We need a guided pneumatic slide cylinder for our catalogue: a compact air slide that pushes a tool out, pulls it back and keeps it from turning. Our dealers sell to people who build assembly and press machines, about 500 a year in this size. Dealers reseal slides on their own benches, so no special fixtures please. I want factory cost under $280, with no big tooling bill up front.

Stroke is 101.6 mm (4 in). At 5.5 bar I want 351 N rated thrust both ways, with 298 N left after friction, and it must stand 10.3 bar. It carries 5.4 kg at 200 mm/s. With that weight hanging centrally from the tool mounting at full stroke, it may sag 0.3 mm at most. It must also survive 311 N downward there, for jobs where sag doesn't matter. Customers trim the return end by hand over at least 15 mm, and both ends should repeat within ±0.05 mm at steady pressure. Expect ten cycles a minute, two shifts, with dust and oil mist about.

Machines are tight: 100 mm wide without the air fittings, 50 mm above the mounting face, and 470 mm long including everything that moves through the stroke. Keep it under 2.2 kg. It bolts down from below with four 1/4-20 screws on 69.85 x 101.6 mm, plus two 5/16 in dowels on the centre line, 101.6 mm apart. Tools hang on two vertical 1/4 in cap screws, 73 mm apart across the travel. Both air connections are 1/8 NPT on one long side. The other long side must take ordinary clamp-in cylinder switches (5.2 mm slot opening) for end sensing. Valves, throttles and guarding are the customer's.

---

**What the load asks for**

Equal thrust both ways means equal piston area both ways. 351 N at 0.55 MPa needs about 637 mm². At 10.3 bar that area gives 656 N, which sizes the load path.

The hardest guiding case is full stroke with the load across the travel: 53 N for sag, 311 N for strength. The moving mass is 5.4 kg of payload and about 0.8 kg of slide, so each end must absorb 6.2 × 0.2² / 2 = 0.12 J, plus the thrust that is still pushing.

**Letting the guides do the pushing**

| Choice | Sized at the brief's limits | Result |
|---|---|---|
| Central piston, two separate guides | 31.2 mm bore round a 12.7 mm through rod | Three precision rods and three bores to keep parallel; loses on cost |
| A piston on each of two guide shafts | Two 23.81 mm bores, 637 mm² net | Chosen |
| 3/8 in shafts | Bend 0.43 mm under 53 N | Too soft |
| 1/2 in shafts | Bend 0.135 mm | Chosen |
| 5/8 in shafts | Add about 0.35 kg of steel | Not needed for the sag, and they use up the 2.2 kg |
| Ball bushings, 22.2 x 31.8 mm | Leave 0.24 mm of closure under its O-ring groove | Do not fit |
| Lined plain bushings, 15.1 x 12.7 mm | Leave 3.8 mm there | Chosen, also for cost |

The shafts run through both ends, so thrust is equal both ways. Two of them, 36.5 mm apart, stop the plate from turning.

**Fitting the stroke into the length**

Along each bore come two closures of 21.55 mm, two end pads of 3.175 mm, a 14 mm piston and 101.65 mm of travel. They add up to the 165.1 mm body. The extra 0.05 mm of travel covers the piston's largest end play.

The shafts are 317.5 mm long. At full stroke their rear ends still stand 2.3 mm out of the body, so the rear wipers never lose them.

**Sag and shaft strength**

The bushings sit directly behind the wipers. That puts their centres 146 mm apart, with 121.5 mm of overhang to the plate's centre at full stroke.

- Bending: 53 × 121.5² × 267.5 / (3 × 205,000 × 2,522) = 0.135 mm.
- Play: 0.04 mm at each bearing lets the plate drop another 0.05 mm.
- Strength: the weakest loaded section is the front piston-ring groove, 11.9 mm across and 15 mm behind the front bushing's centre. 311 N gives 33.9 N·m / (2 × 165 mm³) = 102 MPa nominal. The groove's sharp corners raise that, and the load moves with every stroke, so notch stress and fatigue must be worked out before release.

**Air to both bores without plugs**

Each port is tapped through the 10.3 mm side wall into the near closure seat. A 4.75 mm drilling runs on from the same side, through the web, into the far seat. It opens beside the closure's 21 mm neck, clear of the piston seals. At 200 mm/s the air in it moves at 319 × 200 / 17.7 = 3.6 m/s.

The bores lie 22.2 mm above the base. The base screws stand outside them and the dowels between them. The body's thinnest pressurised wall is 3.2 mm, above the seats. At 10.3 bar its hoop stress is about 1.03 × 12.7 / 3.2 = 4 MPa.

**Passing thrust to the tool**

| Link | Needed at 10.3 bar | What carries it |
|---|---|---|
| Pistons | 656 N | 637 mm² |
| Piston ring to shaft | 328 N each | 14.7 mm² of groove wall, 22 MPa |
| Shaft to plate | 328 N each | 5/16-24 set screw in a ramped flat; grip under stop blows to be tested |
| Closure to body | 391 N of air load; about 1 kN estimated as a pad lands | Retaining ring in the mouth |

Air puts no force on a through shaft itself, so piston end play becomes free movement of the plate. Each piston is therefore cut to suit its own plated shaft and rings, to 0.01 to 0.05 mm.

**Stopping softly, returning exactly**

Polyurethane pads on both piston faces meet the closures. The return end also has a 3/8-24 stop screw in the plate, 10.3 mm above the shafts, with a jam nut. Its head reaches from 2.0 to 20.6 mm behind the plate. The pads stop the plate 2.4 mm from the body, so the screw can shorten the stroke by up to 18 mm. It strikes metal on metal so that the position repeats. Only a 10 mm land touches, on solid face between the two mouths.

**Making 500 a year**

| Piece | Material | Process and what it asks |
|---|---|---|
| Body | Aluminium 6061-T6 | Milled from bar, honed, hard anodised; bores and seats cut 0.03 mm large for the coat |
| Tool plate | Aluminium 6061-T6 | Milled, shaft holes reamed in one set-up, anodised |
| Guide shafts | Hardened shaft steel | Turned, flat milled, ground, hard chromed |
| Closures | Brass C360 | Turned; pilot and bushing seat in one chucking |
| Pistons | Aluminium 6061-T6 | Turned; second end cut to fit |
| Stop screw | 42CrMo4 | Turned, threaded, socket broached, blackened |
| End pads | Polyurethane rubber | Die-cut from sheet |
| Labels | PET film | Laser-cut |

An extruded body would save the switch slot and the outer faces, but bores and seats would still need machining. It also needs a die and a mill run for only 83 m a year. Stock bar suits the cost aim better.

Bushings, U-cups, O-rings, wipers, retaining rings, wear bands, magnets, set screws and the jam nut are bought.

**Sensing and hoses**

A T-slot along the far side takes the switches. The far piston carries two half-ring magnets, 6.1 mm of wall away from the slot. The slide has no cable of its own. Two air lines with meter-out throttles go to the ports.

**Building and resealing**

1. Fit bushing, rod seal, wiper and O-ring to each closure.
2. Dress the pistons. Fit each to its shaft between its two rings, then add the pads.
3. Lock the rear closures in the body. Slide the shafts in from the front, then lock the front closures.
4. Fit the plate with its stop screw, tighten the set screws on the flats, and add the front shaft rings.

For new seals, the plate and all four closures come off and the shafts draw out forwards. The pistons' outer seals change in place. For its inner O-ring a piston comes off its shaft, and it goes back on the same one with the same two rings. Shaft and body edges that seals climb on assembly are ramped.

**Check against the brief**

| Target | Verdict |
|---|---|
| 101.6 mm stroke | Met at nominal sizes, with the stop screw backed out |
| 351 N both ways | Met between the ends: 637.3 mm² × 0.55 MPa = 351 N; starting from seated pads, which cover part of the pistons, is to be tested |
| 298 N after friction | To be tested; assumes 15% drag |
| 10.3 bar | To be tested; wall stress is low |
| 5.4 kg at 200 mm/s | To be tested; about 100 MPa estimated under the stop's land, and the blow, 10.3 mm above the shafts, also bends them |
| 0.3 mm sag | 0.19 mm nominal, about 0.26 mm with the loosest seats; to be tested |
| 311 N downward | Not shown yet: 102 MPa nominal in the shafts leaves out the groove's notch and fatigue; 285 N / 161 mm² = 1.8 MPa on each front bushing |
| 15 mm return trim | Met: 18 mm |
| ±0.05 mm repeat | To be tested; piston play takes up to ±0.025 mm where pads stop the stroke |
| No turning | Met by two shafts; small roll play remains |
| 100 x 50 x 470 mm | Met: 88.9 x 41.3 x 419 mm |
| 2.2 kg | Met by estimate: 1.95 kg |
| Base, tool, port and switch interfaces | Met in size; switch pick-up through 6.1 mm of wall to be tested |
| Dust, oil mist, two-shift duty | Wipers and chromed shafts provided; life to be tested |
| Bench resealing | To be tested: rings come out with a pick or pliers, but piston rings go back over a thin sleeve, and the wipers are pressed in. The sleeve is a special tool, so this stays open: the buyer must be asked whether one supplied with the seals will do |
| 500 a year, no big tooling | Met: bar stock, bought parts and one simple cutting die |
| $280 | Not costed; plain bushings, two shafts and bar stock serve it, but all made and bought parts and the assembly have to be priced at 500 a year first |

I accept three weak spots. Plain bushings give more sag than preloaded ball guides would. The return stop has no cushion, so faster work needs an outside shock absorber. There is no brake, so a vertical load falls when air fails unless the customer adds pilot check valves. The catalogue must therefore allow vertical mounting only with such a valve in each port, and only after they pass a test of how far 5.4 kg still sinks on them; before resealing, the load must be propped and only then the air they trap let out. The catalogue may not lie on the dealer's bench, so a label on top of the body gives this resealing warning too: at 10.3 bar, trapped air throws out a closure with 391 N once its ring is off.

design.py (build123d, millimetres) builds the pieces and their assembly, and ends with product, the parts list, where each made piece names the folder of its shop programs. Its other words: bodies: what moves as one, the first standing still; joins: how the copies of a body hold; joints: a tree, each at 0 in the pose drawn; after: joints that move first; holds_by: the pair that keeps a setting, or hand, or load; flexible: thin and springy; stops: copies that meet at the end of a range; cables: drawn only; order: each copy with the way it comes from, and how far; show: about six seconds of the product at work; stands: false if it is held, hung or bolted down; mounted: what a wall, door or bench holds; comes_out: pulls right out; carries: the load of its use; yearly: how many are made in a year; spec: the ratings, loads, sizes and flows of such a product; drives: what moves each axis; tools: tool points with their payload; tolerances: datums, sizes and fits that matter, by piece.

FILE: design.py
"""Guided pneumatic slide, 1/2 in shafts, 4 in stroke.

Each of the two through shafts carries a piston, in a bore of its own. Cross drillings from the two
ports join the bores. Four closures seal the bores and hold the guide bushings. A stop screw in the
tool plate shortens the return stroke. A slot in the far side takes end-of-stroke switches.
x: toward the ports; y: toward the rear; z: up.
"""

from math import cos, pi, radians, sin, tan

from build123d import *


IN = 25.4
EDGE = 0.3  # broken edges of body and plate
LEAD = 0.5  # lead-in at the mouth of a seat
RAMP = 30  # degrees, of the edges that seals are pushed over
RAMP_RUN = 1 / tan(radians(RAMP))  # length of a ramp for each mm that it rises
DRILL_POINT = 140  # degrees, at the end of a drilled hole

# The axis
STROKE = 4 * IN
PISTON_PLAY = 0.05  # end play between its rings before the chrome; each piston is fitted to its plated shaft, to 0.01 to 0.05
TRAVEL = STROKE + PISTON_PLAY  # of the pistons; the extra makes up for their play between the rings
SHAFT_SIZE = 1 / 2 * IN  # bushings and pistons
SHAFT_SPAN = 36.5
AXIS_Z = 7 / 8 * IN
SHAFT_XS = (SHAFT_SPAN / 2, -SHAFT_SPAN / 2)
GAP = 7 / 16 * IN  # from plate to body, as the stop screw is set
HOME_GAP = 2.4  # the same with the stop screw backed out

# Body
BODY_W, BODY_L, BODY_H = 3.25 * IN, 6.5 * IN, 1.5 * IN
ANODISE = 0.03  # the hard coat closes a hole by its own thickness, so bores and seats are cut that much larger
BORE, BORE_LEAD = 15 / 16 * IN, 0.6  # honed, with a ramp for the piston seals at each end
MOUTH_D, MOUTH_DEPTH = 17 / 16 * IN, 5.1  # takes the closure's flange and ring
SEAT_D, SEAT_DEPTH = 1 * IN, 24.3  # centres the closure; the air enters here, clear of the piston seals' lips
RING_GROOVE_D, RING_GROOVE_W, RING_GROOVE_START = 28.1, 0.8, 2.6  # for a VH-106 retaining ring once anodised
RING_GROOVE_END = RING_GROOVE_START + RING_GROOVE_W
PORT_FROM_END = 3 / 4 * IN
PORT_YS = (PORT_FROM_END, BODY_L - PORT_FROM_END)
PORT_D, PORT_PITCH, PORT_TAPER = 10.29, IN / 27, 1 / 16  # 1/8 NPT to ASME B1.20.1; cut with its taper, drawn plain
PORT_MOUTH = 10.7
PORT_DEPTH = 12.0  # the taper tap's tip at gauge size; it runs out into the seat, and the whole 10.3 wall is threaded
PORT_DRILL, PORT_DRILL_DEPTH = 8.75, 15.0
PASSAGE_D, PASSAGE_DEPTH = 4.75, BODY_W / 2 + SHAFT_SPAN / 2 - BORE / 4  # ends in the far seat
SLOT_OPENING, SLOT_W, SLOT_LIP, SLOT_DEPTH = 5.2, 6.5, 1.5, 5.0  # standard T-slot for cylinder switches, along the far side
MOUNT_SPAN_X, MOUNT_SPAN_Y = 2.75 * IN, 4 * IN
MOUNT_D, MOUNT_PITCH, MOUNT_DEPTH = 1 / 4 * IN, IN / 20, 9.5  # 1/4-20 UNC
MOUNT_DRILL, MOUNT_DRILL_DEPTH, MOUNT_MOUTH = 5.1, 13.5, 7.0
DOWEL_D, DOWEL_DEPTH, DOWEL_MOUTH = 8.0, 8.0, 8.8  # slip fit for 5/16 in dowels once anodised
DOWEL_DRILL, DOWEL_DRILL_DEPTH = 7.7, 9.0

# Tool plate
PLATE_W, PLATE_H, PLATE_T = 3.5 * IN, 1.5 * IN, 5 / 8 * IN
SHAFT_HOLE, SHAFT_MOUTH = SHAFT_SIZE + 0.02, 13.5  # 0.03 of play once plate and shaft are coated
TOOL_SPAN = 73.0
TOOL_HOLE, TOOL_CBORE, TOOL_CBORE_MOUTH = 9 / 32 * IN, 7 / 16 * IN, 11.6  # for 1/4 in cap screws
TOOL_CBORE_DEPTH, TOOL_HOLE_MOUTH = 1 / 2 * IN, 7.8
SET_D, SET_PITCH, SET_MOUTH = 5 / 16 * IN, IN / 24, 8.5  # 5/16-24 UNF
SET_L, SET_POINT, SET_KEY, SET_KEY_DEPTH = 7 / 16 * IN, 4.2, 5 / 32 * IN, 4.0
STOP_RISE = 13 / 32 * IN  # above the shafts
STOP_D, STOP_PITCH, STOP_MOUTH = 3 / 8 * IN, IN / 24, 10.1  # 3/8-24 UNF

# Stop screw and jam nut
STOP_L, STOP_CHAMFER = 43.0, 1.0
STOP_HEAD_D, STOP_HEAD_T, STOP_HEAD_EDGE = 13.5, 2.0, 0.3
STOP_LAND_D, STOP_CROWN = 10.0, 0.4  # only this land strikes, under the shank and clear of the body's top edge
STOP_RELIEF_D, STOP_RELIEF_W = 8.0, 3.2  # the smooth neck under the head
STOP_KEY, STOP_KEY_MOUTH = 4.8, 5.9  # for a 3/16 in key
STOP_KEY_DEPTH, STOP_KEY_DRILL, STOP_KEY_DRILL_DEPTH = 5.0, 4.9, 6.5
NUT_FLATS, NUT_T, NUT_FACE, NUT_TURN = 9 / 16 * IN, 7 / 32 * IN, 13.5, 35

# Piston
PISTON_D, PISTON_L, PISTON_EDGE = BORE - 0.4, 14.0, 0.3
PISTON_LAND = 1.6
CUP_H, CUP_GROOVE_W, CUP_LIP = 3 / 32 * IN, 2.8, 0.25  # square-section U-cups of piston and closure
PISTON_CUP_ROOT, ROD_CUP_ROOT = BORE - 2 * CUP_H, SHAFT_SIZE + 2 * CUP_H
BAND_W, BAND_T, BAND_ROOT, BAND_SPLIT = 3.2, 0.8, BORE - 1.8, 1.5  # wear band
MAGNET_ROOT, MAGNET_W, SIDE_PLAY = 17.4, 2.1, 0.1
CORD, CORD_GROOVE_W = 1.78, 2.4  # AS568 O-rings of 1/16 in section
PISTON_ORING, PISTON_ORING_GROOVE = 12.42, 15.5  # AS568-014
POCKET_D, POCKET_DEPTH = 15.5, 0.9  # takes the piston's retaining ring
PAD_D, PAD_T, PAD_HOLE = 20.0, 1 / 8 * IN, 12.0  # stretched onto the shaft

# Closure; depths are measured from the body's end face
CLOSURE_END = (BODY_L - TRAVEL - PISTON_L - 2 * PAD_T) / 2
NOSE_D, NOSE_START = 7 / 8 * IN, 0.3
NECK_D = 21.0  # the air flows round it, and the end pad lands on it
CLOSURE_RING_T, CLOSURE_RING_WALL, CLOSURE_RING_GAP, CLOSURE_RING_NOTCH = 0.64, 2.24, 5.0, 1.5
FLANGE_START = RING_GROOVE_START + CLOSURE_RING_T  # the air holds it against its ring
FLANGE_D, FLANGE_END = MOUTH_D - 0.2, MOUTH_DEPTH - 0.1
PILOT_PLAY = 0.02  # in the anodised seat
PILOT_SWELL = 0.02  # the pilot grows by this much as the bushing is pressed in
PILOT_D, PILOT_END = SEAT_D - PILOT_PLAY - PILOT_SWELL, 16.2  # the air passes behind its end
CLOSURE_ORING, CLOSURE_ORING_ROOT, CLOSURE_ORING_AT = 21.95, 22.7, 10.2  # AS568-020
CLOSURE_EDGE, CLOSURE_LEAD = 0.3, 0.8  # the lead-ins of pilot and bushing seat are this long
WIPER_D, WIPER_T, WIPER_WALL = 3 / 4 * IN, 3.2, 0.4
WIPER_RIM_D, WIPER_LIP_D = 15.5, 13.5
THROAT_D = 13.0  # on both sides of the rod seal
BUSH_D, BUSH_L, BUSH_MOUTH = 19 / 32 * IN, 1 / 2 * IN, 15.5  # standard wrapped bushing for a 1/2 in shaft
BUSH_START = WIPER_T  # right behind the wiper, for the shortest overhang
BUSH_END = BUSH_START + BUSH_L
ROD_CUP_AT = BUSH_END + 1.2
BUSH_PRESS, WIPER_PRESS = 0.05, 0.1  # interference

# Guide shaft; places are measured from its front end
CHROME, SHAFT_PLAY = 0.01, 0.02  # hard chrome a side, and the plated shaft's play in its bushings
SHAFT_D, SHAFT_L, SHAFT_CHAMFER = SHAFT_SIZE - SHAFT_PLAY - 2 * CHROME, 12.5 * IN, 0.7
SHAFT_AHEAD = 30.2  # of the plate
CENTRE_D = 3.0  # centre hole in the rear end
GROOVE_D, GROOVE_W, RING_T = 11.9, 1.0, 0.9  # for 1/2 in retaining rings
FRONT_GROOVE = 11.0  # its ring keeps the plate from falling off while the set screws are loose
RING_BACK, RING_TIP, LUG_HEIGHT, LUG_HOLE, LUG_ANGLE = 1.65, 1.0, 2.7, 1.2, 15
RING_TURNS = (25, 190)  # where the lugs of the two front rings point
PISTON_RING_WALL, PISTON_RING_GAP = 1.15, 1.5
FLAT_AT, FLAT_L, FLAT_DEPTH = SHAFT_AHEAD + PLATE_T / 2, SET_POINT + 0.2, 0.5  # the set screw's point sits between its ramps
PISTON_AT = SHAFT_AHEAD + PLATE_T + HOME_GAP + CLOSURE_END + TRAVEL + PAD_T  # its front face
RING_ROOM = RING_T + PISTON_PLAY / 2  # from a pocket's floor to the groove wall that its ring bears on
GROOVES = (FRONT_GROOVE, PISTON_AT + POCKET_DEPTH - RING_ROOM, PISTON_AT + PISTON_L - POCKET_DEPTH + RING_ROOM - GROOVE_W)
ORING_RAMP, ORING_CREST_R = 20, 2.0  # degrees, and the rounded crest, of the piston O-ring's lead-in to ISO 3601-2
ORING_CREST = GROOVES[-1] - (SHAFT_D - GROOVE_D) / 2 / tan(radians(ORING_RAMP))

# Labels, without their print
LABEL_T, LABEL_R = 0.2, 1.5
TOP_LABEL_W, TOP_LABEL_L = 1 * IN, 78.0
WARNING_LABEL_L, WARNING_LABEL_Y = 33.0, 143.5  # behind the top label: before resealing, prop the load, then let out trapped air
DATA_LABEL_L, DATA_LABEL_H, DATA_LABEL_Y, DATA_LABEL_Z = 33.0, 3 / 4 * IN, 84.5, 12.0

# Places in the assembly
SHAFT_Y = -GAP - PLATE_T - SHAFT_AHEAD
PLATE_Y = -GAP - PLATE_T / 2
STOP_Z = AXIS_Z + STOP_RISE
HOME = HOME_GAP - GAP  # the stroke's inner end
STOP_OUT = 360 * (GAP - STOP_HEAD_T) / STOP_PITCH  # degrees, until the head lies on the plate
STOP_IN = 360 * (STOP_L - STOP_CHAMFER - GAP - PLATE_T - NUT_T) / STOP_PITCH  # degrees, until the nut sits on the last thread
NUT_TURNS = 360 * (STOP_L - GAP - PLATE_T + 1) / STOP_PITCH  # degrees, until it is off

ON_END = (Align.CENTER, Align.CENTER, Align.MIN)
SUNK = (Align.CENTER, Align.CENTER, Align.MAX)


def half_section(*points):
    """Half of a round piece's section, from (diameter, z) points."""
    with BuildSketch(Plane.XZ) as sketch:
        with BuildLine():
            Polyline([(d / 2, z) for d, z in points], close=True)
        make_face()
    return sketch.sketch


def band(inner, outer, start, width):
    """The section of a plain ring or a groove."""
    return half_section((inner, start), (outer, start), (outer, start + width), (inner, start + width))


def point_length(d, angle=DRILL_POINT):
    return d / 2 / tan(radians(angle / 2))


def sink(d, depth=0.0, angle=90):
    """A countersink or a drill's point, d across at that depth under the current places."""
    with Locations(Location((0, 0, -depth))):
        Cone(0, d / 2, point_length(d, angle), align=SUNK, mode=Mode.SUBTRACT)


def drill(d, depth):
    """A blind drilled hole under the current places."""
    Cylinder(d / 2, depth, align=SUNK, mode=Mode.SUBTRACT)
    sink(d, depth, DRILL_POINT)


def make_body():
    front = Plane((0, 0, AXIS_Z), x_dir=(1, 0, 0), z_dir=(0, -1, 0))
    rear = Plane((0, BODY_L, AXIS_Z), x_dir=(1, 0, 0), z_dir=(0, 1, 0))
    side = Plane((BODY_W / 2, 0, AXIS_Z), x_dir=(0, 1, 0), z_dir=(1, 0, 0))
    base = Plane((0, BODY_L / 2, 0), x_dir=(1, 0, 0), z_dir=(0, 0, -1))
    with BuildPart() as body:
        Box(BODY_W, BODY_L, BODY_H, align=(Align.CENTER, Align.MIN, Align.MIN))
        chamfer(body.edges(), EDGE)
        # Two cylinder bores
        with Locations(front), GridLocations(SHAFT_SPAN, 0, 2, 1):
            Hole((BORE + ANODISE) / 2, BODY_L)
        # Closure seats with their ramps and ring grooves
        with Locations(front, rear), GridLocations(SHAFT_SPAN, 0, 2, 1):
            CounterBoreHole((SEAT_D + ANODISE) / 2, MOUTH_D / 2, MOUTH_DEPTH, SEAT_DEPTH)
            sink(MOUTH_D + 2 * EDGE)
            sink(SEAT_D + 2 * LEAD, MOUTH_DEPTH, 2 * RAMP)
            sink(BORE + 2 * BORE_LEAD, SEAT_DEPTH, 2 * RAMP)
            with Locations((0, 0, -RING_GROOVE_END)):
                Cylinder(RING_GROOVE_D / 2, RING_GROOVE_W, align=ON_END, mode=Mode.SUBTRACT)
        # 1/8 NPT ports: the front one retracts, the rear one extends
        with Locations(side), Locations([(y, 0) for y in PORT_YS]):
            Hole(PORT_D / 2, PORT_DEPTH)
            drill(PORT_DRILL, PORT_DRILL_DEPTH)
            Hole(PASSAGE_D / 2, PASSAGE_DEPTH)
            sink(PORT_MOUTH)
        # Slot for the end-of-stroke switches
        with BuildSketch(front):
            with Locations((SLOT_LIP - BODY_W / 2, 0)):
                Rectangle(SLOT_LIP, SLOT_OPENING, align=(Align.MAX, Align.CENTER))
                Rectangle(SLOT_DEPTH - SLOT_LIP, SLOT_W, align=(Align.MIN, Align.CENTER))
        extrude(amount=-BODY_L, mode=Mode.SUBTRACT)
        # Mounting threads and dowel holes in the base
        with Locations(base):
            with GridLocations(MOUNT_SPAN_X, MOUNT_SPAN_Y, 2, 2):
                Hole(MOUNT_D / 2, MOUNT_DEPTH)
                drill(MOUNT_DRILL, MOUNT_DRILL_DEPTH)
                sink(MOUNT_MOUTH)
            with GridLocations(0, MOUNT_SPAN_Y, 1, 2):
                Hole(DOWEL_D / 2, DOWEL_DEPTH)
                drill(DOWEL_DRILL, DOWEL_DRILL_DEPTH)
                sink(DOWEL_MOUTH)
    return body.part


def make_tool_plate():
    front = Plane((0, -PLATE_T / 2, 0), x_dir=(1, 0, 0), z_dir=(0, -1, 0))
    back = Plane((0, PLATE_T / 2, 0), x_dir=(-1, 0, 0), z_dir=(0, 1, 0))
    top = Plane.XY.offset(PLATE_H / 2)
    bottom = Plane((0, 0, -PLATE_H / 2), x_dir=(1, 0, 0), z_dir=(0, 0, -1))
    with BuildPart() as plate:
        Box(PLATE_W, PLATE_T, PLATE_H)
        chamfer(plate.edges(), EDGE)
        # Shaft holes and the stop screw's thread
        with Locations(front, back):
            with GridLocations(SHAFT_SPAN, 0, 2, 1):
                CounterSinkHole(SHAFT_HOLE / 2, SHAFT_MOUTH / 2, PLATE_T, 90)
            with Locations((0, STOP_RISE)):
                CounterSinkHole(STOP_D / 2, STOP_MOUTH / 2, PLATE_T, 90)
        # Set screw threads, and counterbored holes for the tool's screws
        with Locations(top):
            with GridLocations(SHAFT_SPAN, 0, 2, 1):
                CounterSinkHole(SET_D / 2, SET_MOUTH / 2, PLATE_H / 2, 90)
            with GridLocations(TOOL_SPAN, 0, 2, 1):
                CounterBoreHole(TOOL_HOLE / 2, TOOL_CBORE / 2, TOOL_CBORE_DEPTH, PLATE_H)
                sink(TOOL_CBORE_MOUTH)
        with Locations(bottom), GridLocations(TOOL_SPAN, 0, 2, 1):
            sink(TOOL_HOLE_MOUTH)
    return plate.part


def make_guide_shaft():
    tip, lead, wall = SHAFT_D - 2 * SHAFT_CHAMFER, SHAFT_CHAMFER * RAMP_RUN, FRONT_GROOVE + GROOVE_W
    with BuildPart() as shaft:
        revolve(half_section((0, 0), (tip, 0), (SHAFT_D, lead), (SHAFT_D, SHAFT_L - lead), (tip, SHAFT_L), (0, SHAFT_L)), Axis.Z)
        for start in GROOVES:
            revolve(band(GROOVE_D, SHAFT_SIZE + 1, start, GROOVE_W), Axis.Z, mode=Mode.SUBTRACT)
        # The piston's O-ring climbs out of the rear groove on a ramp; the retaining ring bears on the other wall
        revolve(half_section((GROOVE_D, GROOVES[-1]), (SHAFT_D, GROOVES[-1]), (SHAFT_D, ORING_CREST)), Axis.Z, mode=Mode.SUBTRACT)
        fillet(shaft.edges().filter_by(GeomType.CIRCLE).filter_by_position(Axis.Z, ORING_CREST - 0.1, ORING_CREST + 0.1), ORING_CREST_R)
        # The rod seal climbs out of the front groove, and out of the flat, on ramps
        revolve(half_section((GROOVE_D, wall), (GROOVE_D + 2, wall), (GROOVE_D + 2, wall + RAMP_RUN)), Axis.Z, mode=Mode.SUBTRACT)
        with BuildSketch(Plane((0, -SHAFT_D / 2, FLAT_AT), x_dir=(0, 0, -1), z_dir=(1, 0, 0))):
            Trapezoid(FLAT_L + 4 * FLAT_DEPTH * RAMP_RUN, 2 * FLAT_DEPTH, RAMP)
        extrude(amount=SHAFT_D / 2, both=True, mode=Mode.SUBTRACT)
        with Locations((0, 0, SHAFT_L)):
            sink(CENTRE_D, angle=60)
    return shaft.part


def make_closure():
    edge, lead = CLOSURE_EDGE, CLOSURE_LEAD
    with BuildPart() as closure:
        # Nose, flange, pilot and neck
        revolve(half_section(
            (0, NOSE_START), (NOSE_D - 2 * edge, NOSE_START), (NOSE_D, NOSE_START + edge), (NOSE_D, FLANGE_START),
            (FLANGE_D, FLANGE_START), (FLANGE_D, FLANGE_END), (PILOT_D, FLANGE_END),
            (PILOT_D, PILOT_END - lead), (PILOT_D - 2 * edge, PILOT_END), (NECK_D, PILOT_END),
            (NECK_D, CLOSURE_END - edge), (NECK_D - 2 * edge, CLOSURE_END), (0, CLOSURE_END)), Axis.Z)
        # Wiper seat, bushing seat and throat
        revolve(half_section(
            (0, NOSE_START), (WIPER_D + 2 * edge, NOSE_START), (WIPER_D, NOSE_START + edge), (WIPER_D, WIPER_T),
            (BUSH_MOUTH, BUSH_START), (BUSH_D, BUSH_START + lead), (BUSH_D, BUSH_END), (THROAT_D, BUSH_END),
            (THROAT_D, CLOSURE_END - edge), (THROAT_D + 2 * edge, CLOSURE_END), (0, CLOSURE_END)), Axis.Z, mode=Mode.SUBTRACT)
        # Grooves for the rod seal and the O-ring
        revolve(band(0, ROD_CUP_ROOT, ROD_CUP_AT, CUP_GROOVE_W), Axis.Z, mode=Mode.SUBTRACT)
        revolve(band(CLOSURE_ORING_ROOT, SEAT_D, CLOSURE_ORING_AT - CORD_GROOVE_W / 2, CORD_GROOVE_W), Axis.Z, mode=Mode.SUBTRACT)
    return closure.part


def make_piston():
    ends = (Plane.XY.offset(PISTON_L / 2), Plane((0, 0, -PISTON_L / 2), z_dir=(0, 0, -1)))
    with BuildPart() as piston:
        Cylinder(PISTON_D / 2, PISTON_L)
        chamfer(piston.edges().filter_by(GeomType.CIRCLE), PISTON_EDGE)
        with Locations(*ends):
            CounterBoreHole(SHAFT_SIZE / 2, POCKET_D / 2, POCKET_DEPTH, PISTON_L)
            sink(SHAFT_SIZE + 2 * PISTON_EDGE, POCKET_DEPTH)
        # Grooves for two U-cups, the wear band, the magnets under it, and the O-ring on the shaft
        for start in (-PISTON_L / 2 + PISTON_LAND, PISTON_L / 2 - PISTON_LAND - CUP_GROOVE_W):
            revolve(band(PISTON_CUP_ROOT, BORE, start, CUP_GROOVE_W), Axis.Z, mode=Mode.SUBTRACT)
        revolve(band(BAND_ROOT, BORE, -BAND_W / 2, BAND_W), Axis.Z, mode=Mode.SUBTRACT)
        revolve(band(MAGNET_ROOT, BORE, -MAGNET_W / 2, MAGNET_W), Axis.Z, mode=Mode.SUBTRACT)
        revolve(band(0, PISTON_ORING_GROOVE, -CORD_GROOVE_W / 2, CORD_GROOVE_W), Axis.Z, mode=Mode.SUBTRACT)
    return piston.part


def make_stop_screw():
    edge, neck = STOP_HEAD_EDGE, STOP_HEAD_T + STOP_RELIEF_W
    with BuildPart() as screw:
        revolve(half_section(
            (0, 0), (STOP_LAND_D, 0), (STOP_HEAD_D, STOP_CROWN), (STOP_HEAD_D, STOP_HEAD_T - edge),
            (STOP_HEAD_D - 2 * edge, STOP_HEAD_T), (STOP_RELIEF_D, STOP_HEAD_T), (STOP_RELIEF_D, neck), (STOP_D, neck),
            (STOP_D, STOP_L - STOP_CHAMFER), (STOP_D - 2 * STOP_CHAMFER, STOP_L), (0, STOP_L)), Axis.Z)
        # Socket for a 3/16 in key, with room for the chips under it
        with Locations((0, 0, STOP_L)):
            drill(STOP_KEY_DRILL, STOP_KEY_DRILL_DEPTH)
            sink(STOP_KEY_MOUTH)
        with BuildSketch(Plane.XY.offset(STOP_L)):
            RegularPolygon(STOP_KEY / 2, 6, major_radius=False)
        extrude(amount=-STOP_KEY_DEPTH, mode=Mode.SUBTRACT)
    return screw.part


def make_end_pad():
    with BuildPart() as pad:
        with BuildSketch():
            Circle(PAD_D / 2)
            Circle(PAD_HOLE / 2, mode=Mode.SUBTRACT)
        extrude(amount=PAD_T)
    return pad.part


def label(width, length):
    with BuildPart() as film:
        with BuildSketch():
            RectangleRounded(width, length, LABEL_R)
        extrude(amount=LABEL_T)
    return film.part


def make_top_label():
    return label(TOP_LABEL_W, TOP_LABEL_L)


def make_warning_label():
    return label(TOP_LABEL_W, WARNING_LABEL_L)


def make_data_label():
    return label(DATA_LABEL_L, DATA_LABEL_H)


# Bought parts

def split_ring(inner, outer, width, gap):
    with BuildPart() as ring:
        revolve(band(inner, outer, 0, width), Axis.Z)
        Box(outer, gap, width, align=(Align.MIN, Align.CENTER, Align.MIN), mode=Mode.SUBTRACT)
    return ring.part


def o_ring(bore):
    with BuildPart() as ring:
        Torus((bore + CORD) / 2, CORD / 2)
    return ring.part


def u_cup(inner, outer):
    """A lip seal between two diameters, its heel on z = 0, its lips drawn free."""
    middle, wall = (inner + outer) / 2, (outer - inner) / 2
    with BuildPart() as seal:
        revolve(half_section(
            (inner + CUP_LIP, 0), (outer - CUP_LIP, 0), (outer + 2 * CUP_LIP, 0.9 * CUP_H), (outer - 0.35 * wall, CUP_H),
            (middle + 0.2 * wall, 0.45 * CUP_H), (middle - 0.2 * wall, 0.45 * CUP_H),
            (inner + 0.35 * wall, CUP_H), (inner - 2 * CUP_LIP, 0.9 * CUP_H)), Axis.Z)
    return seal.part


def make_piston_seal():
    return u_cup(PISTON_CUP_ROOT, BORE)


def make_rod_seal():
    return u_cup(SHAFT_D, ROD_CUP_ROOT)


def make_closure_o_ring():
    return o_ring(CLOSURE_ORING)


def make_piston_o_ring():
    return o_ring(PISTON_ORING)


def make_guide_bushing():
    with BuildPart() as bushing:
        revolve(band(SHAFT_SIZE, BUSH_D + BUSH_PRESS, 0, BUSH_L), Axis.Z)
        chamfer(bushing.edges().filter_by(GeomType.CIRCLE), CLOSURE_EDGE)
    return bushing.part


def make_wiper_case():
    outer, inner = WIPER_D + WIPER_PRESS, WIPER_D - 2 * WIPER_WALL
    with BuildPart() as case:
        revolve(half_section(
            (WIPER_RIM_D, 0), (inner + WIPER_WALL, 0), (outer, WIPER_WALL / 2), (outer, WIPER_T),
            (inner, WIPER_T), (inner, WIPER_WALL), (WIPER_RIM_D, WIPER_WALL)), Axis.Z)
    return case.part


def make_wiper_lip():
    outer = WIPER_D - 2 * WIPER_WALL
    with BuildPart() as lip:
        revolve(half_section(
            (SHAFT_D - 2 * CUP_LIP, 0), (WIPER_LIP_D, 0), (WIPER_RIM_D, WIPER_T / 3), (WIPER_RIM_D, WIPER_WALL), (outer, WIPER_WALL),
            (outer, WIPER_T), (BUSH_D, WIPER_T), (SHAFT_D - 2 * CUP_LIP, WIPER_WALL)), Axis.Z)
    return lip.part


def make_closure_ring():
    with BuildPart() as ring:
        add(split_ring(RING_GROOVE_D - 2 * CLOSURE_RING_WALL, RING_GROOVE_D, CLOSURE_RING_T, CLOSURE_RING_GAP))
        # A pick goes behind the notched end to lift the ring out
        with Locations((RING_GROOVE_D / 2, CLOSURE_RING_GAP / 2)):
            Cylinder(CLOSURE_RING_NOTCH, CLOSURE_RING_T, align=ON_END, mode=Mode.SUBTRACT)
    return ring.part


def make_piston_ring():
    return split_ring(GROOVE_D, GROOVE_D + 2 * PISTON_RING_WALL, RING_T, PISTON_RING_GAP)


def make_shaft_ring():
    lug_at = (GROOVE_D + LUG_HEIGHT) / 2
    lugs = [(lug_at * cos(radians(LUG_ANGLE)), way * lug_at * sin(radians(LUG_ANGLE))) for way in (1, -1)]
    with BuildPart() as ring:
        with BuildSketch():
            with Locations(((RING_TIP - RING_BACK) / 2, 0)):
                Circle((GROOVE_D + RING_BACK + RING_TIP) / 2)
            with Locations(lugs):
                Circle(LUG_HEIGHT / 2 + 0.05)
                Circle(LUG_HOLE / 2, mode=Mode.SUBTRACT)
            Circle(GROOVE_D / 2, mode=Mode.SUBTRACT)
            Rectangle(GROOVE_D, LUG_HOLE, align=(Align.MIN, Align.CENTER), mode=Mode.SUBTRACT)
        extrude(amount=RING_T)
    return ring.part


def make_wear_band():
    return split_ring(BAND_ROOT, BAND_ROOT + 2 * BAND_T, BAND_W - SIDE_PLAY, BAND_SPLIT)


def make_magnet_half():
    width = MAGNET_W - SIDE_PLAY
    with BuildPart() as magnet:
        revolve(band(MAGNET_ROOT + SIDE_PLAY, BAND_ROOT - SIDE_PLAY, -width / 2, width), Axis.Z, 180)
    return magnet.part


def make_jam_nut():
    corners = NUT_FLATS / cos(radians(30)) + 0.1
    bevel = (corners - NUT_FACE) / 2 * tan(radians(30))
    with BuildPart() as nut:
        with BuildSketch():
            RegularPolygon(NUT_FLATS / 2, 6, major_radius=False)
        extrude(amount=NUT_T)
        revolve(half_section(
            (STOP_MOUTH, 0), (NUT_FACE, 0), (corners, bevel), (corners, NUT_T - bevel), (NUT_FACE, NUT_T),
            (STOP_MOUTH, NUT_T), (STOP_D, NUT_T - STOP_HEAD_EDGE), (STOP_D, STOP_HEAD_EDGE)), Axis.Z, mode=Mode.INTERSECT)
    return nut.part


def make_set_screw():
    with BuildPart() as screw:
        revolve(half_section(
            (0, 0), (SET_POINT, 0), (SET_D, (SET_D - SET_POINT) / 2), (SET_D, SET_L - LEAD), (SET_D - 2 * LEAD, SET_L), (0, SET_L)), Axis.Z)
        with BuildSketch(Plane.XY.offset(SET_L)):
            RegularPolygon(SET_KEY / 2, 6, major_radius=False)
        extrude(amount=-SET_KEY_DEPTH, mode=Mode.SUBTRACT)
    return screw.part


def rearward(x, y, z=AXIS_Z):
    """The place of a round piece whose own z points to the rear."""
    return Location((x, y, z), (-90, 0, 0))


def forward(x, y, z=AXIS_Z):
    """The place of a round piece whose own z points to the front."""
    return Location((x, y, z), (90, 0, 0))


if __name__ == "__main__":
    # Closures 1 and 2 are at the front, 3 and 4 at the rear; odd ones are on the port side
    mouths = [rearward(x, 0) for x in SHAFT_XS] + [forward(x, BODY_L) for x in SHAFT_XS]
    shafts = [rearward(x, SHAFT_Y) for x in SHAFT_XS]
    pistons = [place * Pos(Z=PISTON_AT + PISTON_L / 2) for place in shafts]
    piston_sides = [place * turn for turn in (Rot(X=180), Rot()) for place in pistons]

    closure, bushing, rod_seal = make_closure(), make_guide_bushing(), make_rod_seal()
    wiper_case, wiper_lip = make_wiper_case(), make_wiper_lip()
    closure_o_ring, closure_ring = make_closure_o_ring(), make_closure_ring()
    shaft, shaft_ring, set_screw = make_guide_shaft(), make_shaft_ring(), make_set_screw()
    piston, piston_seal, piston_o_ring, piston_ring = make_piston(), make_piston_seal(), make_piston_o_ring(), make_piston_ring()
    wear_band, magnet, pad = make_wear_band(), make_magnet_half(), make_end_pad()

    assembly = Compound(children=[
        Location((0, 0, 0)) * make_body(),  # Body-1
        *[place * closure for place in mouths],  # Closure
        *[place * Pos(Z=BUSH_START) * bushing for place in mouths],  # Guide bushing
        *[place * Pos(Z=ROD_CUP_AT) * rod_seal for place in mouths],  # Rod seal
        *[place * wiper_case for place in mouths],  # Wiper case
        *[place * wiper_lip for place in mouths],  # Wiper lip
        *[place * Pos(Z=CLOSURE_ORING_AT) * closure_o_ring for place in mouths],  # Closure O-ring
        *[place * Pos(Z=RING_GROOVE_START) * closure_ring for place in mouths],  # Closure ring
        Location((0, BODY_L / 2, BODY_H)) * make_top_label(),  # Top label-1
        Location((0, WARNING_LABEL_Y, BODY_H)) * make_warning_label(),  # Warning label-1
        Plane((BODY_W / 2, DATA_LABEL_Y, DATA_LABEL_Z), x_dir=(0, 1, 0), z_dir=(1, 0, 0)).location * make_data_label(),  # Data label-1
        *[place * shaft for place in shafts],  # Guide shaft
        *[place * piston for place in pistons],  # Piston
        *[place * piston_o_ring for place in pistons],  # Piston O-ring
        *[place * Pos(Z=(SIDE_PLAY - BAND_W) / 2) * wear_band for place in pistons],  # Wear band
        *[pistons[1] * Rot(Z=turn) * magnet for turn in (-90, 90)],  # Magnet half
        *[place * Pos(Z=PISTON_L / 2 - PISTON_LAND - CUP_GROOVE_W) * piston_seal for place in piston_sides],  # Piston seal
        *[place * Pos(Z=PISTON_L / 2 - POCKET_DEPTH) * piston_ring for place in piston_sides],  # Piston ring
        *[place * Pos(Z=PISTON_L / 2) * pad for place in piston_sides],  # End pad
        Location((0, PLATE_Y, AXIS_Z)) * make_tool_plate(),  # Tool plate-1
        *[Location((x, PLATE_Y, AXIS_Z + SHAFT_D / 2 - FLAT_DEPTH)) * set_screw for x in SHAFT_XS],  # Set screw
        *[place * Pos(Z=FRONT_GROOVE) * Rot(Z=turn) * shaft_ring for place, turn in zip(shafts, RING_TURNS)],  # Shaft ring
        forward(0, 0, STOP_Z) * make_stop_screw(),  # Stop screw-1
        forward(0, -GAP - PLATE_T, STOP_Z) * Rot(Z=NUT_TURN) * make_jam_nut(),  # Jam nut-1
    ])


def copies(name, count):
    return [f"{name}-{n}" for n in range(1, count + 1)]


def thread(male, d, pitch, start, end):
    return {"male": male, "d": d, "pitch": pitch, "from": start, "to": end}


FRONT, REAR, UP, DOWN, RIGHT, LEFT = [0, -1, 0], [0, 1, 0], [0, 0, 1], [0, 0, -1], [1, 0, 0], [-1, 0, 0]


def put(names, way, travel):
    return {"put": [names] if isinstance(names, str) else names, "from": way, "travel": travel}


def closure_steps(n):
    # The bushing is pressed to its shoulder and then burnished to size with a pin; the rod seal is folded into its groove
    outside, inside = (FRONT, REAR) if n <= 2 else (REAR, FRONT)
    return {"group": f"closure {n}", "steps": [
        {"put": [f"Closure-{n}"]},
        put(f"Guide bushing-{n}", outside, 25),
        put(f"Rod seal-{n}", inside, 10),
        put([f"Wiper case-{n}", f"Wiper lip-{n}"], outside, 10),
        put(f"Closure O-ring-{n}", inside, 20)]}


def piston_steps(n):
    magnets = [put("Magnet half-1", RIGHT, 20), put("Magnet half-2", LEFT, 20)] if n == 2 else []  # only beside the switch slot
    return {"group": f"piston {n}", "steps": [
        {"put": [f"Piston-{n}"]},
        put(f"Piston O-ring-{n}", FRONT, 15),
        *magnets,
        put(f"Wear band-{n}", FRONT, 15),
        put(f"Piston seal-{n}", FRONT, 10),
        put(f"Piston seal-{n + 2}", REAR, 10)]}


def shaft_steps(n):
    # Each piston ring rides to its groove on a thin fitting sleeve, which covers the seal track and the groove before it.
    # Shaft, piston and both rings are a matched set: the air cannot take up end play on a through shaft.
    return {"group": f"shaft {n}", "steps": [
        {"put": [f"Guide shaft-{n}"]},
        put(f"Piston ring-{n}", REAR, 150),
        put(f"@piston {n}", REAR, 150),
        put(f"Piston ring-{n + 2}", REAR, 140),
        put(f"End pad-{n}", FRONT, 190),
        put(f"End pad-{n + 2}", REAR, 140)]}


# Air at the rear port pushes both pistons forward; the front piston rings pass the thrust to the shafts,
# and the set screws on their flats to the plate. The rear rings draw it back.
AREA = 2 * pi / 4 * (BORE ** 2 - SHAFT_SIZE ** 2)  # mm2, the same both ways
WORKING_BAR, MOST_BAR = 5.5, 10.3  # 80 and 150 psi
THRUST, PEAK_THRUST = round(AREA * WORKING_BAR / 10), round(AREA * MOST_BAR / 10)
SEAL_DRAG = 0.15  # the share of the thrust that seals and bushings take
SPEED = 200  # mm/s; with the payload that is 0.12 J, which squeezes the end pads by 11%, or puts 100 MPa on the stop screw's land
PAYLOAD_KG = 5.4  # 12 lb at full stroke; the shafts bend 0.13 (0.005 in), and the play lets the plate drop 0.05 more
MOST_LOAD = 311  # N, 70 lb across the shafts where sag does not matter
TOOL_POINT = [0, PLATE_Y, AXIS_Z - PLATE_H / 2]  # tools are screwed to the plate's bottom edge
SEAL = {"material": "rubber NBR", "finish": "black rubber"}
WIPER = "rod wiper, steel case with NBR lip, 1/2 x 3/4 x 1/8 in"

product = {
    "name": "Guided pneumatic slide, 4 in stroke",
    "yearly": 500,
    "pieces": {
        "Body": {"folder": "body", "material": "aluminium 6061-T6", "finish": "#45453b anodised aluminium", "threads": [
            *[thread(False, PORT_D, PORT_PITCH, [BODY_W / 2, y, AXIS_Z], [BODY_W / 2 - PORT_DEPTH, y, AXIS_Z]) for y in PORT_YS],
            *[thread(False, MOUNT_D, MOUNT_PITCH, [x * MOUNT_SPAN_X / 2, (BODY_L + y * MOUNT_SPAN_Y) / 2, 0], [x * MOUNT_SPAN_X / 2, (BODY_L + y * MOUNT_SPAN_Y) / 2, MOUNT_DEPTH])
              for x in (1, -1) for y in (1, -1)]]},
        "Tool plate": {"folder": "tool_plate", "material": "aluminium 6061-T6", "finish": "#d0d2c8 anodised aluminium", "threads": [
            thread(False, STOP_D, STOP_PITCH, [0, -PLATE_T / 2, STOP_RISE], [0, PLATE_T / 2, STOP_RISE]),
            *[thread(False, SET_D, SET_PITCH, [x, 0, PLATE_H / 2], [x, 0, SHAFT_SIZE / 4]) for x in SHAFT_XS]]},
        "Guide shaft": {"folder": "guide_shaft", "material": "hardened shaft steel", "finish": "#cdd0d4 chrome"},
        "Closure": {"folder": "closure", "material": "brass C360", "finish": "brass"},
        "Piston": {"folder": "piston", "material": "aluminium 6061-T6", "finish": "aluminium"},
        "Stop screw": {"folder": "stop_screw", "material": "alloy steel 42CrMo4", "finish": "#55565a blackened steel", "threads": [
            thread(True, STOP_D, STOP_PITCH, [0, 0, STOP_L], [0, 0, STOP_HEAD_T + STOP_RELIEF_W])]},
        "End pad": {"folder": "end_pad", "material": "rubber", "finish": "black rubber"},
        "Top label": {"folder": "top_label", "material": "PET", "finish": "#4c4c42 plastic"},
        "Warning label": {"folder": "warning_label", "material": "PET", "finish": "#f0c020 plastic"},
        "Data label": {"folder": "data_label", "material": "PET", "finish": "#f2f0c4 plastic"},
        "Guide bushing": {"bought": "wrapped plain bushing, steel-backed bronze with PTFE lining, 1/2 x 19/32 x 1/2 in", "material": "bronze", "finish": "bronze", "grams": 5},
        "Rod seal": {"bought": "U-cup rod seal NBR, 1/2 x 11/16 x 3/32 in", **SEAL, "grams": 0.2},
        "Piston seal": {"bought": "U-cup piston seal NBR, 3/4 x 15/16 x 3/32 in", **SEAL, "grams": 0.3},
        "Wiper case": {"bought": WIPER, "material": "steel", "finish": "zinc steel", "grams": 0.8},
        "Wiper lip": {"bought": WIPER, **SEAL, "grams": 0.3},
        "Closure O-ring": {"bought": f"ORING {CLOSURE_ORING}x{CORD}", **SEAL},
        "Piston O-ring": {"bought": f"ORING {PISTON_ORING}x{CORD}", **SEAL},
        "Closure ring": {"bought": "internal single-turn retaining ring VH-106 for a 1-1/16 in bore", "material": "spring steel", "finish": "blackened steel", "grams": 0.8, "flexible": True},
        "Piston ring": {"bought": "external spiral retaining ring WSM-50 for a 1/2 in shaft", "material": "spring steel", "finish": "blackened steel", "grams": 0.3, "flexible": True},
        "Shaft ring": {"bought": "external retaining ring SH-50 for a 1/2 in shaft", "material": "spring steel", "finish": "#6a6a64 steel", "grams": 0.4, "flexible": True},
        "Wear band": {"bought": "guide strip, bronze-filled PTFE, 3.1 x 0.8, cut to length", "material": "PTFE", "finish": "#5a4632 plastic", "grams": 0.5, "flexible": True},
        "Magnet half": {"bought": "half-ring piston magnet, sintered NdFeB, 21.9 x 17.5 x 2", "material": "NdFeB", "finish": "nickel", "grams": 1.0},
        "Set screw": {"bought": "socket set screw 5/16-24 x 7/16 in, flat point, nylon locking patch", "material": "steel", "finish": "blackened steel", "grams": 2.5, "threads": [
            thread(True, SET_D, SET_PITCH, [0, 0, 0], [0, 0, SET_L])]},
        "Jam nut": {"bought": "hex jam nut 3/8-24 UNF", "material": "steel", "finish": "#55565a blackened steel", "grams": 4.5, "threads": [
            thread(False, STOP_D, STOP_PITCH, [0, 0, 0], [0, 0, NUT_T])]},
    },
    "bodies": {
        "frame": ["Body-1"],
        "carriage": ["Tool plate-1",
                     *[c for name in ("Guide shaft", "Piston", "Piston O-ring", "Wear band", "Magnet half", "Set screw", "Shaft ring") for c in copies(name, 2)],
                     *[c for name in ("Piston seal", "Piston ring", "End pad") for c in copies(name, 4)]],
        "stop screw": ["Stop screw-1"],
        "jam nut": ["Jam nut-1"],
    },
    "joins": [
        *[[f"{name}-{n}", f"Closure-{n}", "press"] for name in ("Guide bushing", "Wiper case") for n in range(1, 5)],
        *[[f"End pad-{n + side}", f"Guide shaft-{n}", "press"] for n in (1, 2) for side in (0, 2)],
        *[[half, "Piston-2", "glue"] for half in copies("Magnet half", 2)],
        ["Top label-1", "Body-1", "glue"],
        ["Warning label-1", "Body-1", "glue"],
        ["Data label-1", "Body-1", "glue"],
    ],
    "joints": [
        {"name": "stroke", "type": "slide", "on": "frame", "moves": "carriage", "at": [0, 0, AXIS_Z], "axis": FRONT,
         "range": [HOME, HOME + TRAVEL], "after": {"return stop": STOP_OUT}},
        {"name": "return stop", "type": "screw", "on": "carriage", "moves": "stop screw", "at": [0, PLATE_Y, STOP_Z], "axis": FRONT,
         "pitch": STOP_PITCH, "range": [-STOP_IN, STOP_OUT], "after": {"stroke": STROKE / 2, "lock": STOP_IN}, "holds_by": ["Jam nut-1", "Tool plate-1"]},
        {"name": "lock", "type": "screw", "on": "stop screw", "moves": "jam nut", "at": [0, -GAP - PLATE_T, STOP_Z], "axis": FRONT,
         "pitch": STOP_PITCH, "range": [0, NUT_TURNS], "comes_out": True, "holds_by": ["Jam nut-1", "Tool plate-1"]},
    ],
    # The stop screw's head on the body ends the return stroke wherever it is set, at 0 as drawn, metal on metal so that the place repeats;
    # the stroke's stops are listed with it backed out
    "stops": [
        {"joint": "stroke", "at": HOME + TRAVEL, "between": ["End pad-1", "Closure-1"]},
        {"joint": "stroke", "at": HOME, "between": ["End pad-3", "Closure-3"]},
        {"joint": "return stop", "at": STOP_OUT, "between": ["Stop screw-1", "Tool plate-1"]},
        {"joint": "return stop", "at": -STOP_IN, "between": ["Jam nut-1", "Tool plate-1"]},
        {"joint": "lock", "at": 0, "between": ["Jam nut-1", "Tool plate-1"]},
    ],
    "drives": [{"joint": "stroke", "by": ["Body-1", "Piston-1"], "rated": THRUST, "peak": PEAK_THRUST, "speed": SPEED, "brake": False}],
    "tools": [{"on": "Tool plate-1", "at": TOOL_POINT, "payload_kg": PAYLOAD_KG}],
    # Supply: air only, 5.5 bar (10.3 at most), from the user's soft-start dump valve and 5/2 valve to the two 1/8 NPT ports.
    # A meter-out flow control in each port sets the speed; the soft start fills the cylinders slowly after a dump.
    # The slide has no electric part; the user's two switches clamp in the T-slot, anywhere along it, and sense the far piston's magnet.
    # Plate and body close with the full thrust, so the slide runs behind the guard of the machine that it is built into.
    "cables": [],
    # Seals, bores, seats and shafts are greased as they go together
    "order": [
        *[closure_steps(n) for n in range(1, 5)],
        *[piston_steps(n) for n in (1, 2)],
        *[shaft_steps(n) for n in (1, 2)],
        {"group": "plate", "steps": [{"put": ["Tool plate-1"]}, put("Stop screw-1", REAR, 40), put("Jam nut-1", FRONT, 20)]},
        {"put": ["Body-1"]},
        *[put(f"@closure {n}", REAR, 30) for n in (3, 4)],
        put(["Closure ring-3", "Closure ring-4"], REAR, 10),
        *[put(f"@shaft {n}", FRONT, 270) for n in (1, 2)],
        *[put(f"@closure {n}", FRONT, 90) for n in (1, 2)],
        put(["Closure ring-1", "Closure ring-2"], FRONT, 70),
        put("@plate", FRONT, 65),
        put(copies("Set screw", 2), UP, 20),
        put(copies("Shaft ring", 2), FRONT, 20),
        put("Top label-1", UP, 10),
        put("Warning label-1", UP, 10),
        put("Data label-1", RIGHT, 10),
    ],
    "show": [
        {"move": {"stroke": HOME + TRAVEL}, "seconds": 1.2},
        {"move": {"stroke": HOME + TRAVEL}, "seconds": 0.4},
        {"move": {"stroke": 0}, "seconds": 1.2},
        {"move": {"stroke": 0}, "seconds": 0.4},
        {"move": {"stroke": HOME + TRAVEL}, "seconds": 1.2},
        {"move": {"stroke": HOME + TRAVEL}, "seconds": 0.4},
        {"move": {"stroke": 0}, "seconds": 1.2},
    ],
    "tolerances": {
        "Closure": {"features": [{"at": [PILOT_D / 2, 0, CLOSURE_ORING_AT + way * CORD_GROOVE_W], "size": "h7"} for way in (1, -1)]},
    },
    "stands": False,
    "mounted": ["Body-1"],
    "carries": [{"on": ["Tool plate-1"], "newtons": round(PAYLOAD_KG * 9.81)}],
    "spec": {
        "size": [SHAFT_L, PLATE_W, AXIS_Z + PLATE_H / 2],
        "grams": 1950,
        "mates": [["Body-1", "1/8 NPT"], ["Body-1", "1/4-20"], ["Tool plate-1", "holes 73"]],
        "work": [{"drive": "stroke", "by": "fluid", "out": "stroke", "travel": STROKE, "newtons": round((1 - SEAL_DRAG) * THRUST), "rated": THRUST}],
        "loads": [{"in": "Body-1", "bar": MOST_BAR}, {"joint": "stroke", "newtons": PEAK_THRUST},
                  {"on": "Tool plate-1", "newtons": MOST_LOAD, "way": DOWN, "at": TOOL_POINT}],
        # Each port feeds its end of the near bore and, through the web, of the far one
        "flows": [{"of": "air", "bar": MOST_BAR, "in": [BODY_W / 2 - 2, y, AXIS_Z], "out": [SHAFT_XS[1] + (SEAT_D + NECK_D) / 4, y, AXIS_Z]} for y in PORT_YS],
    },
}
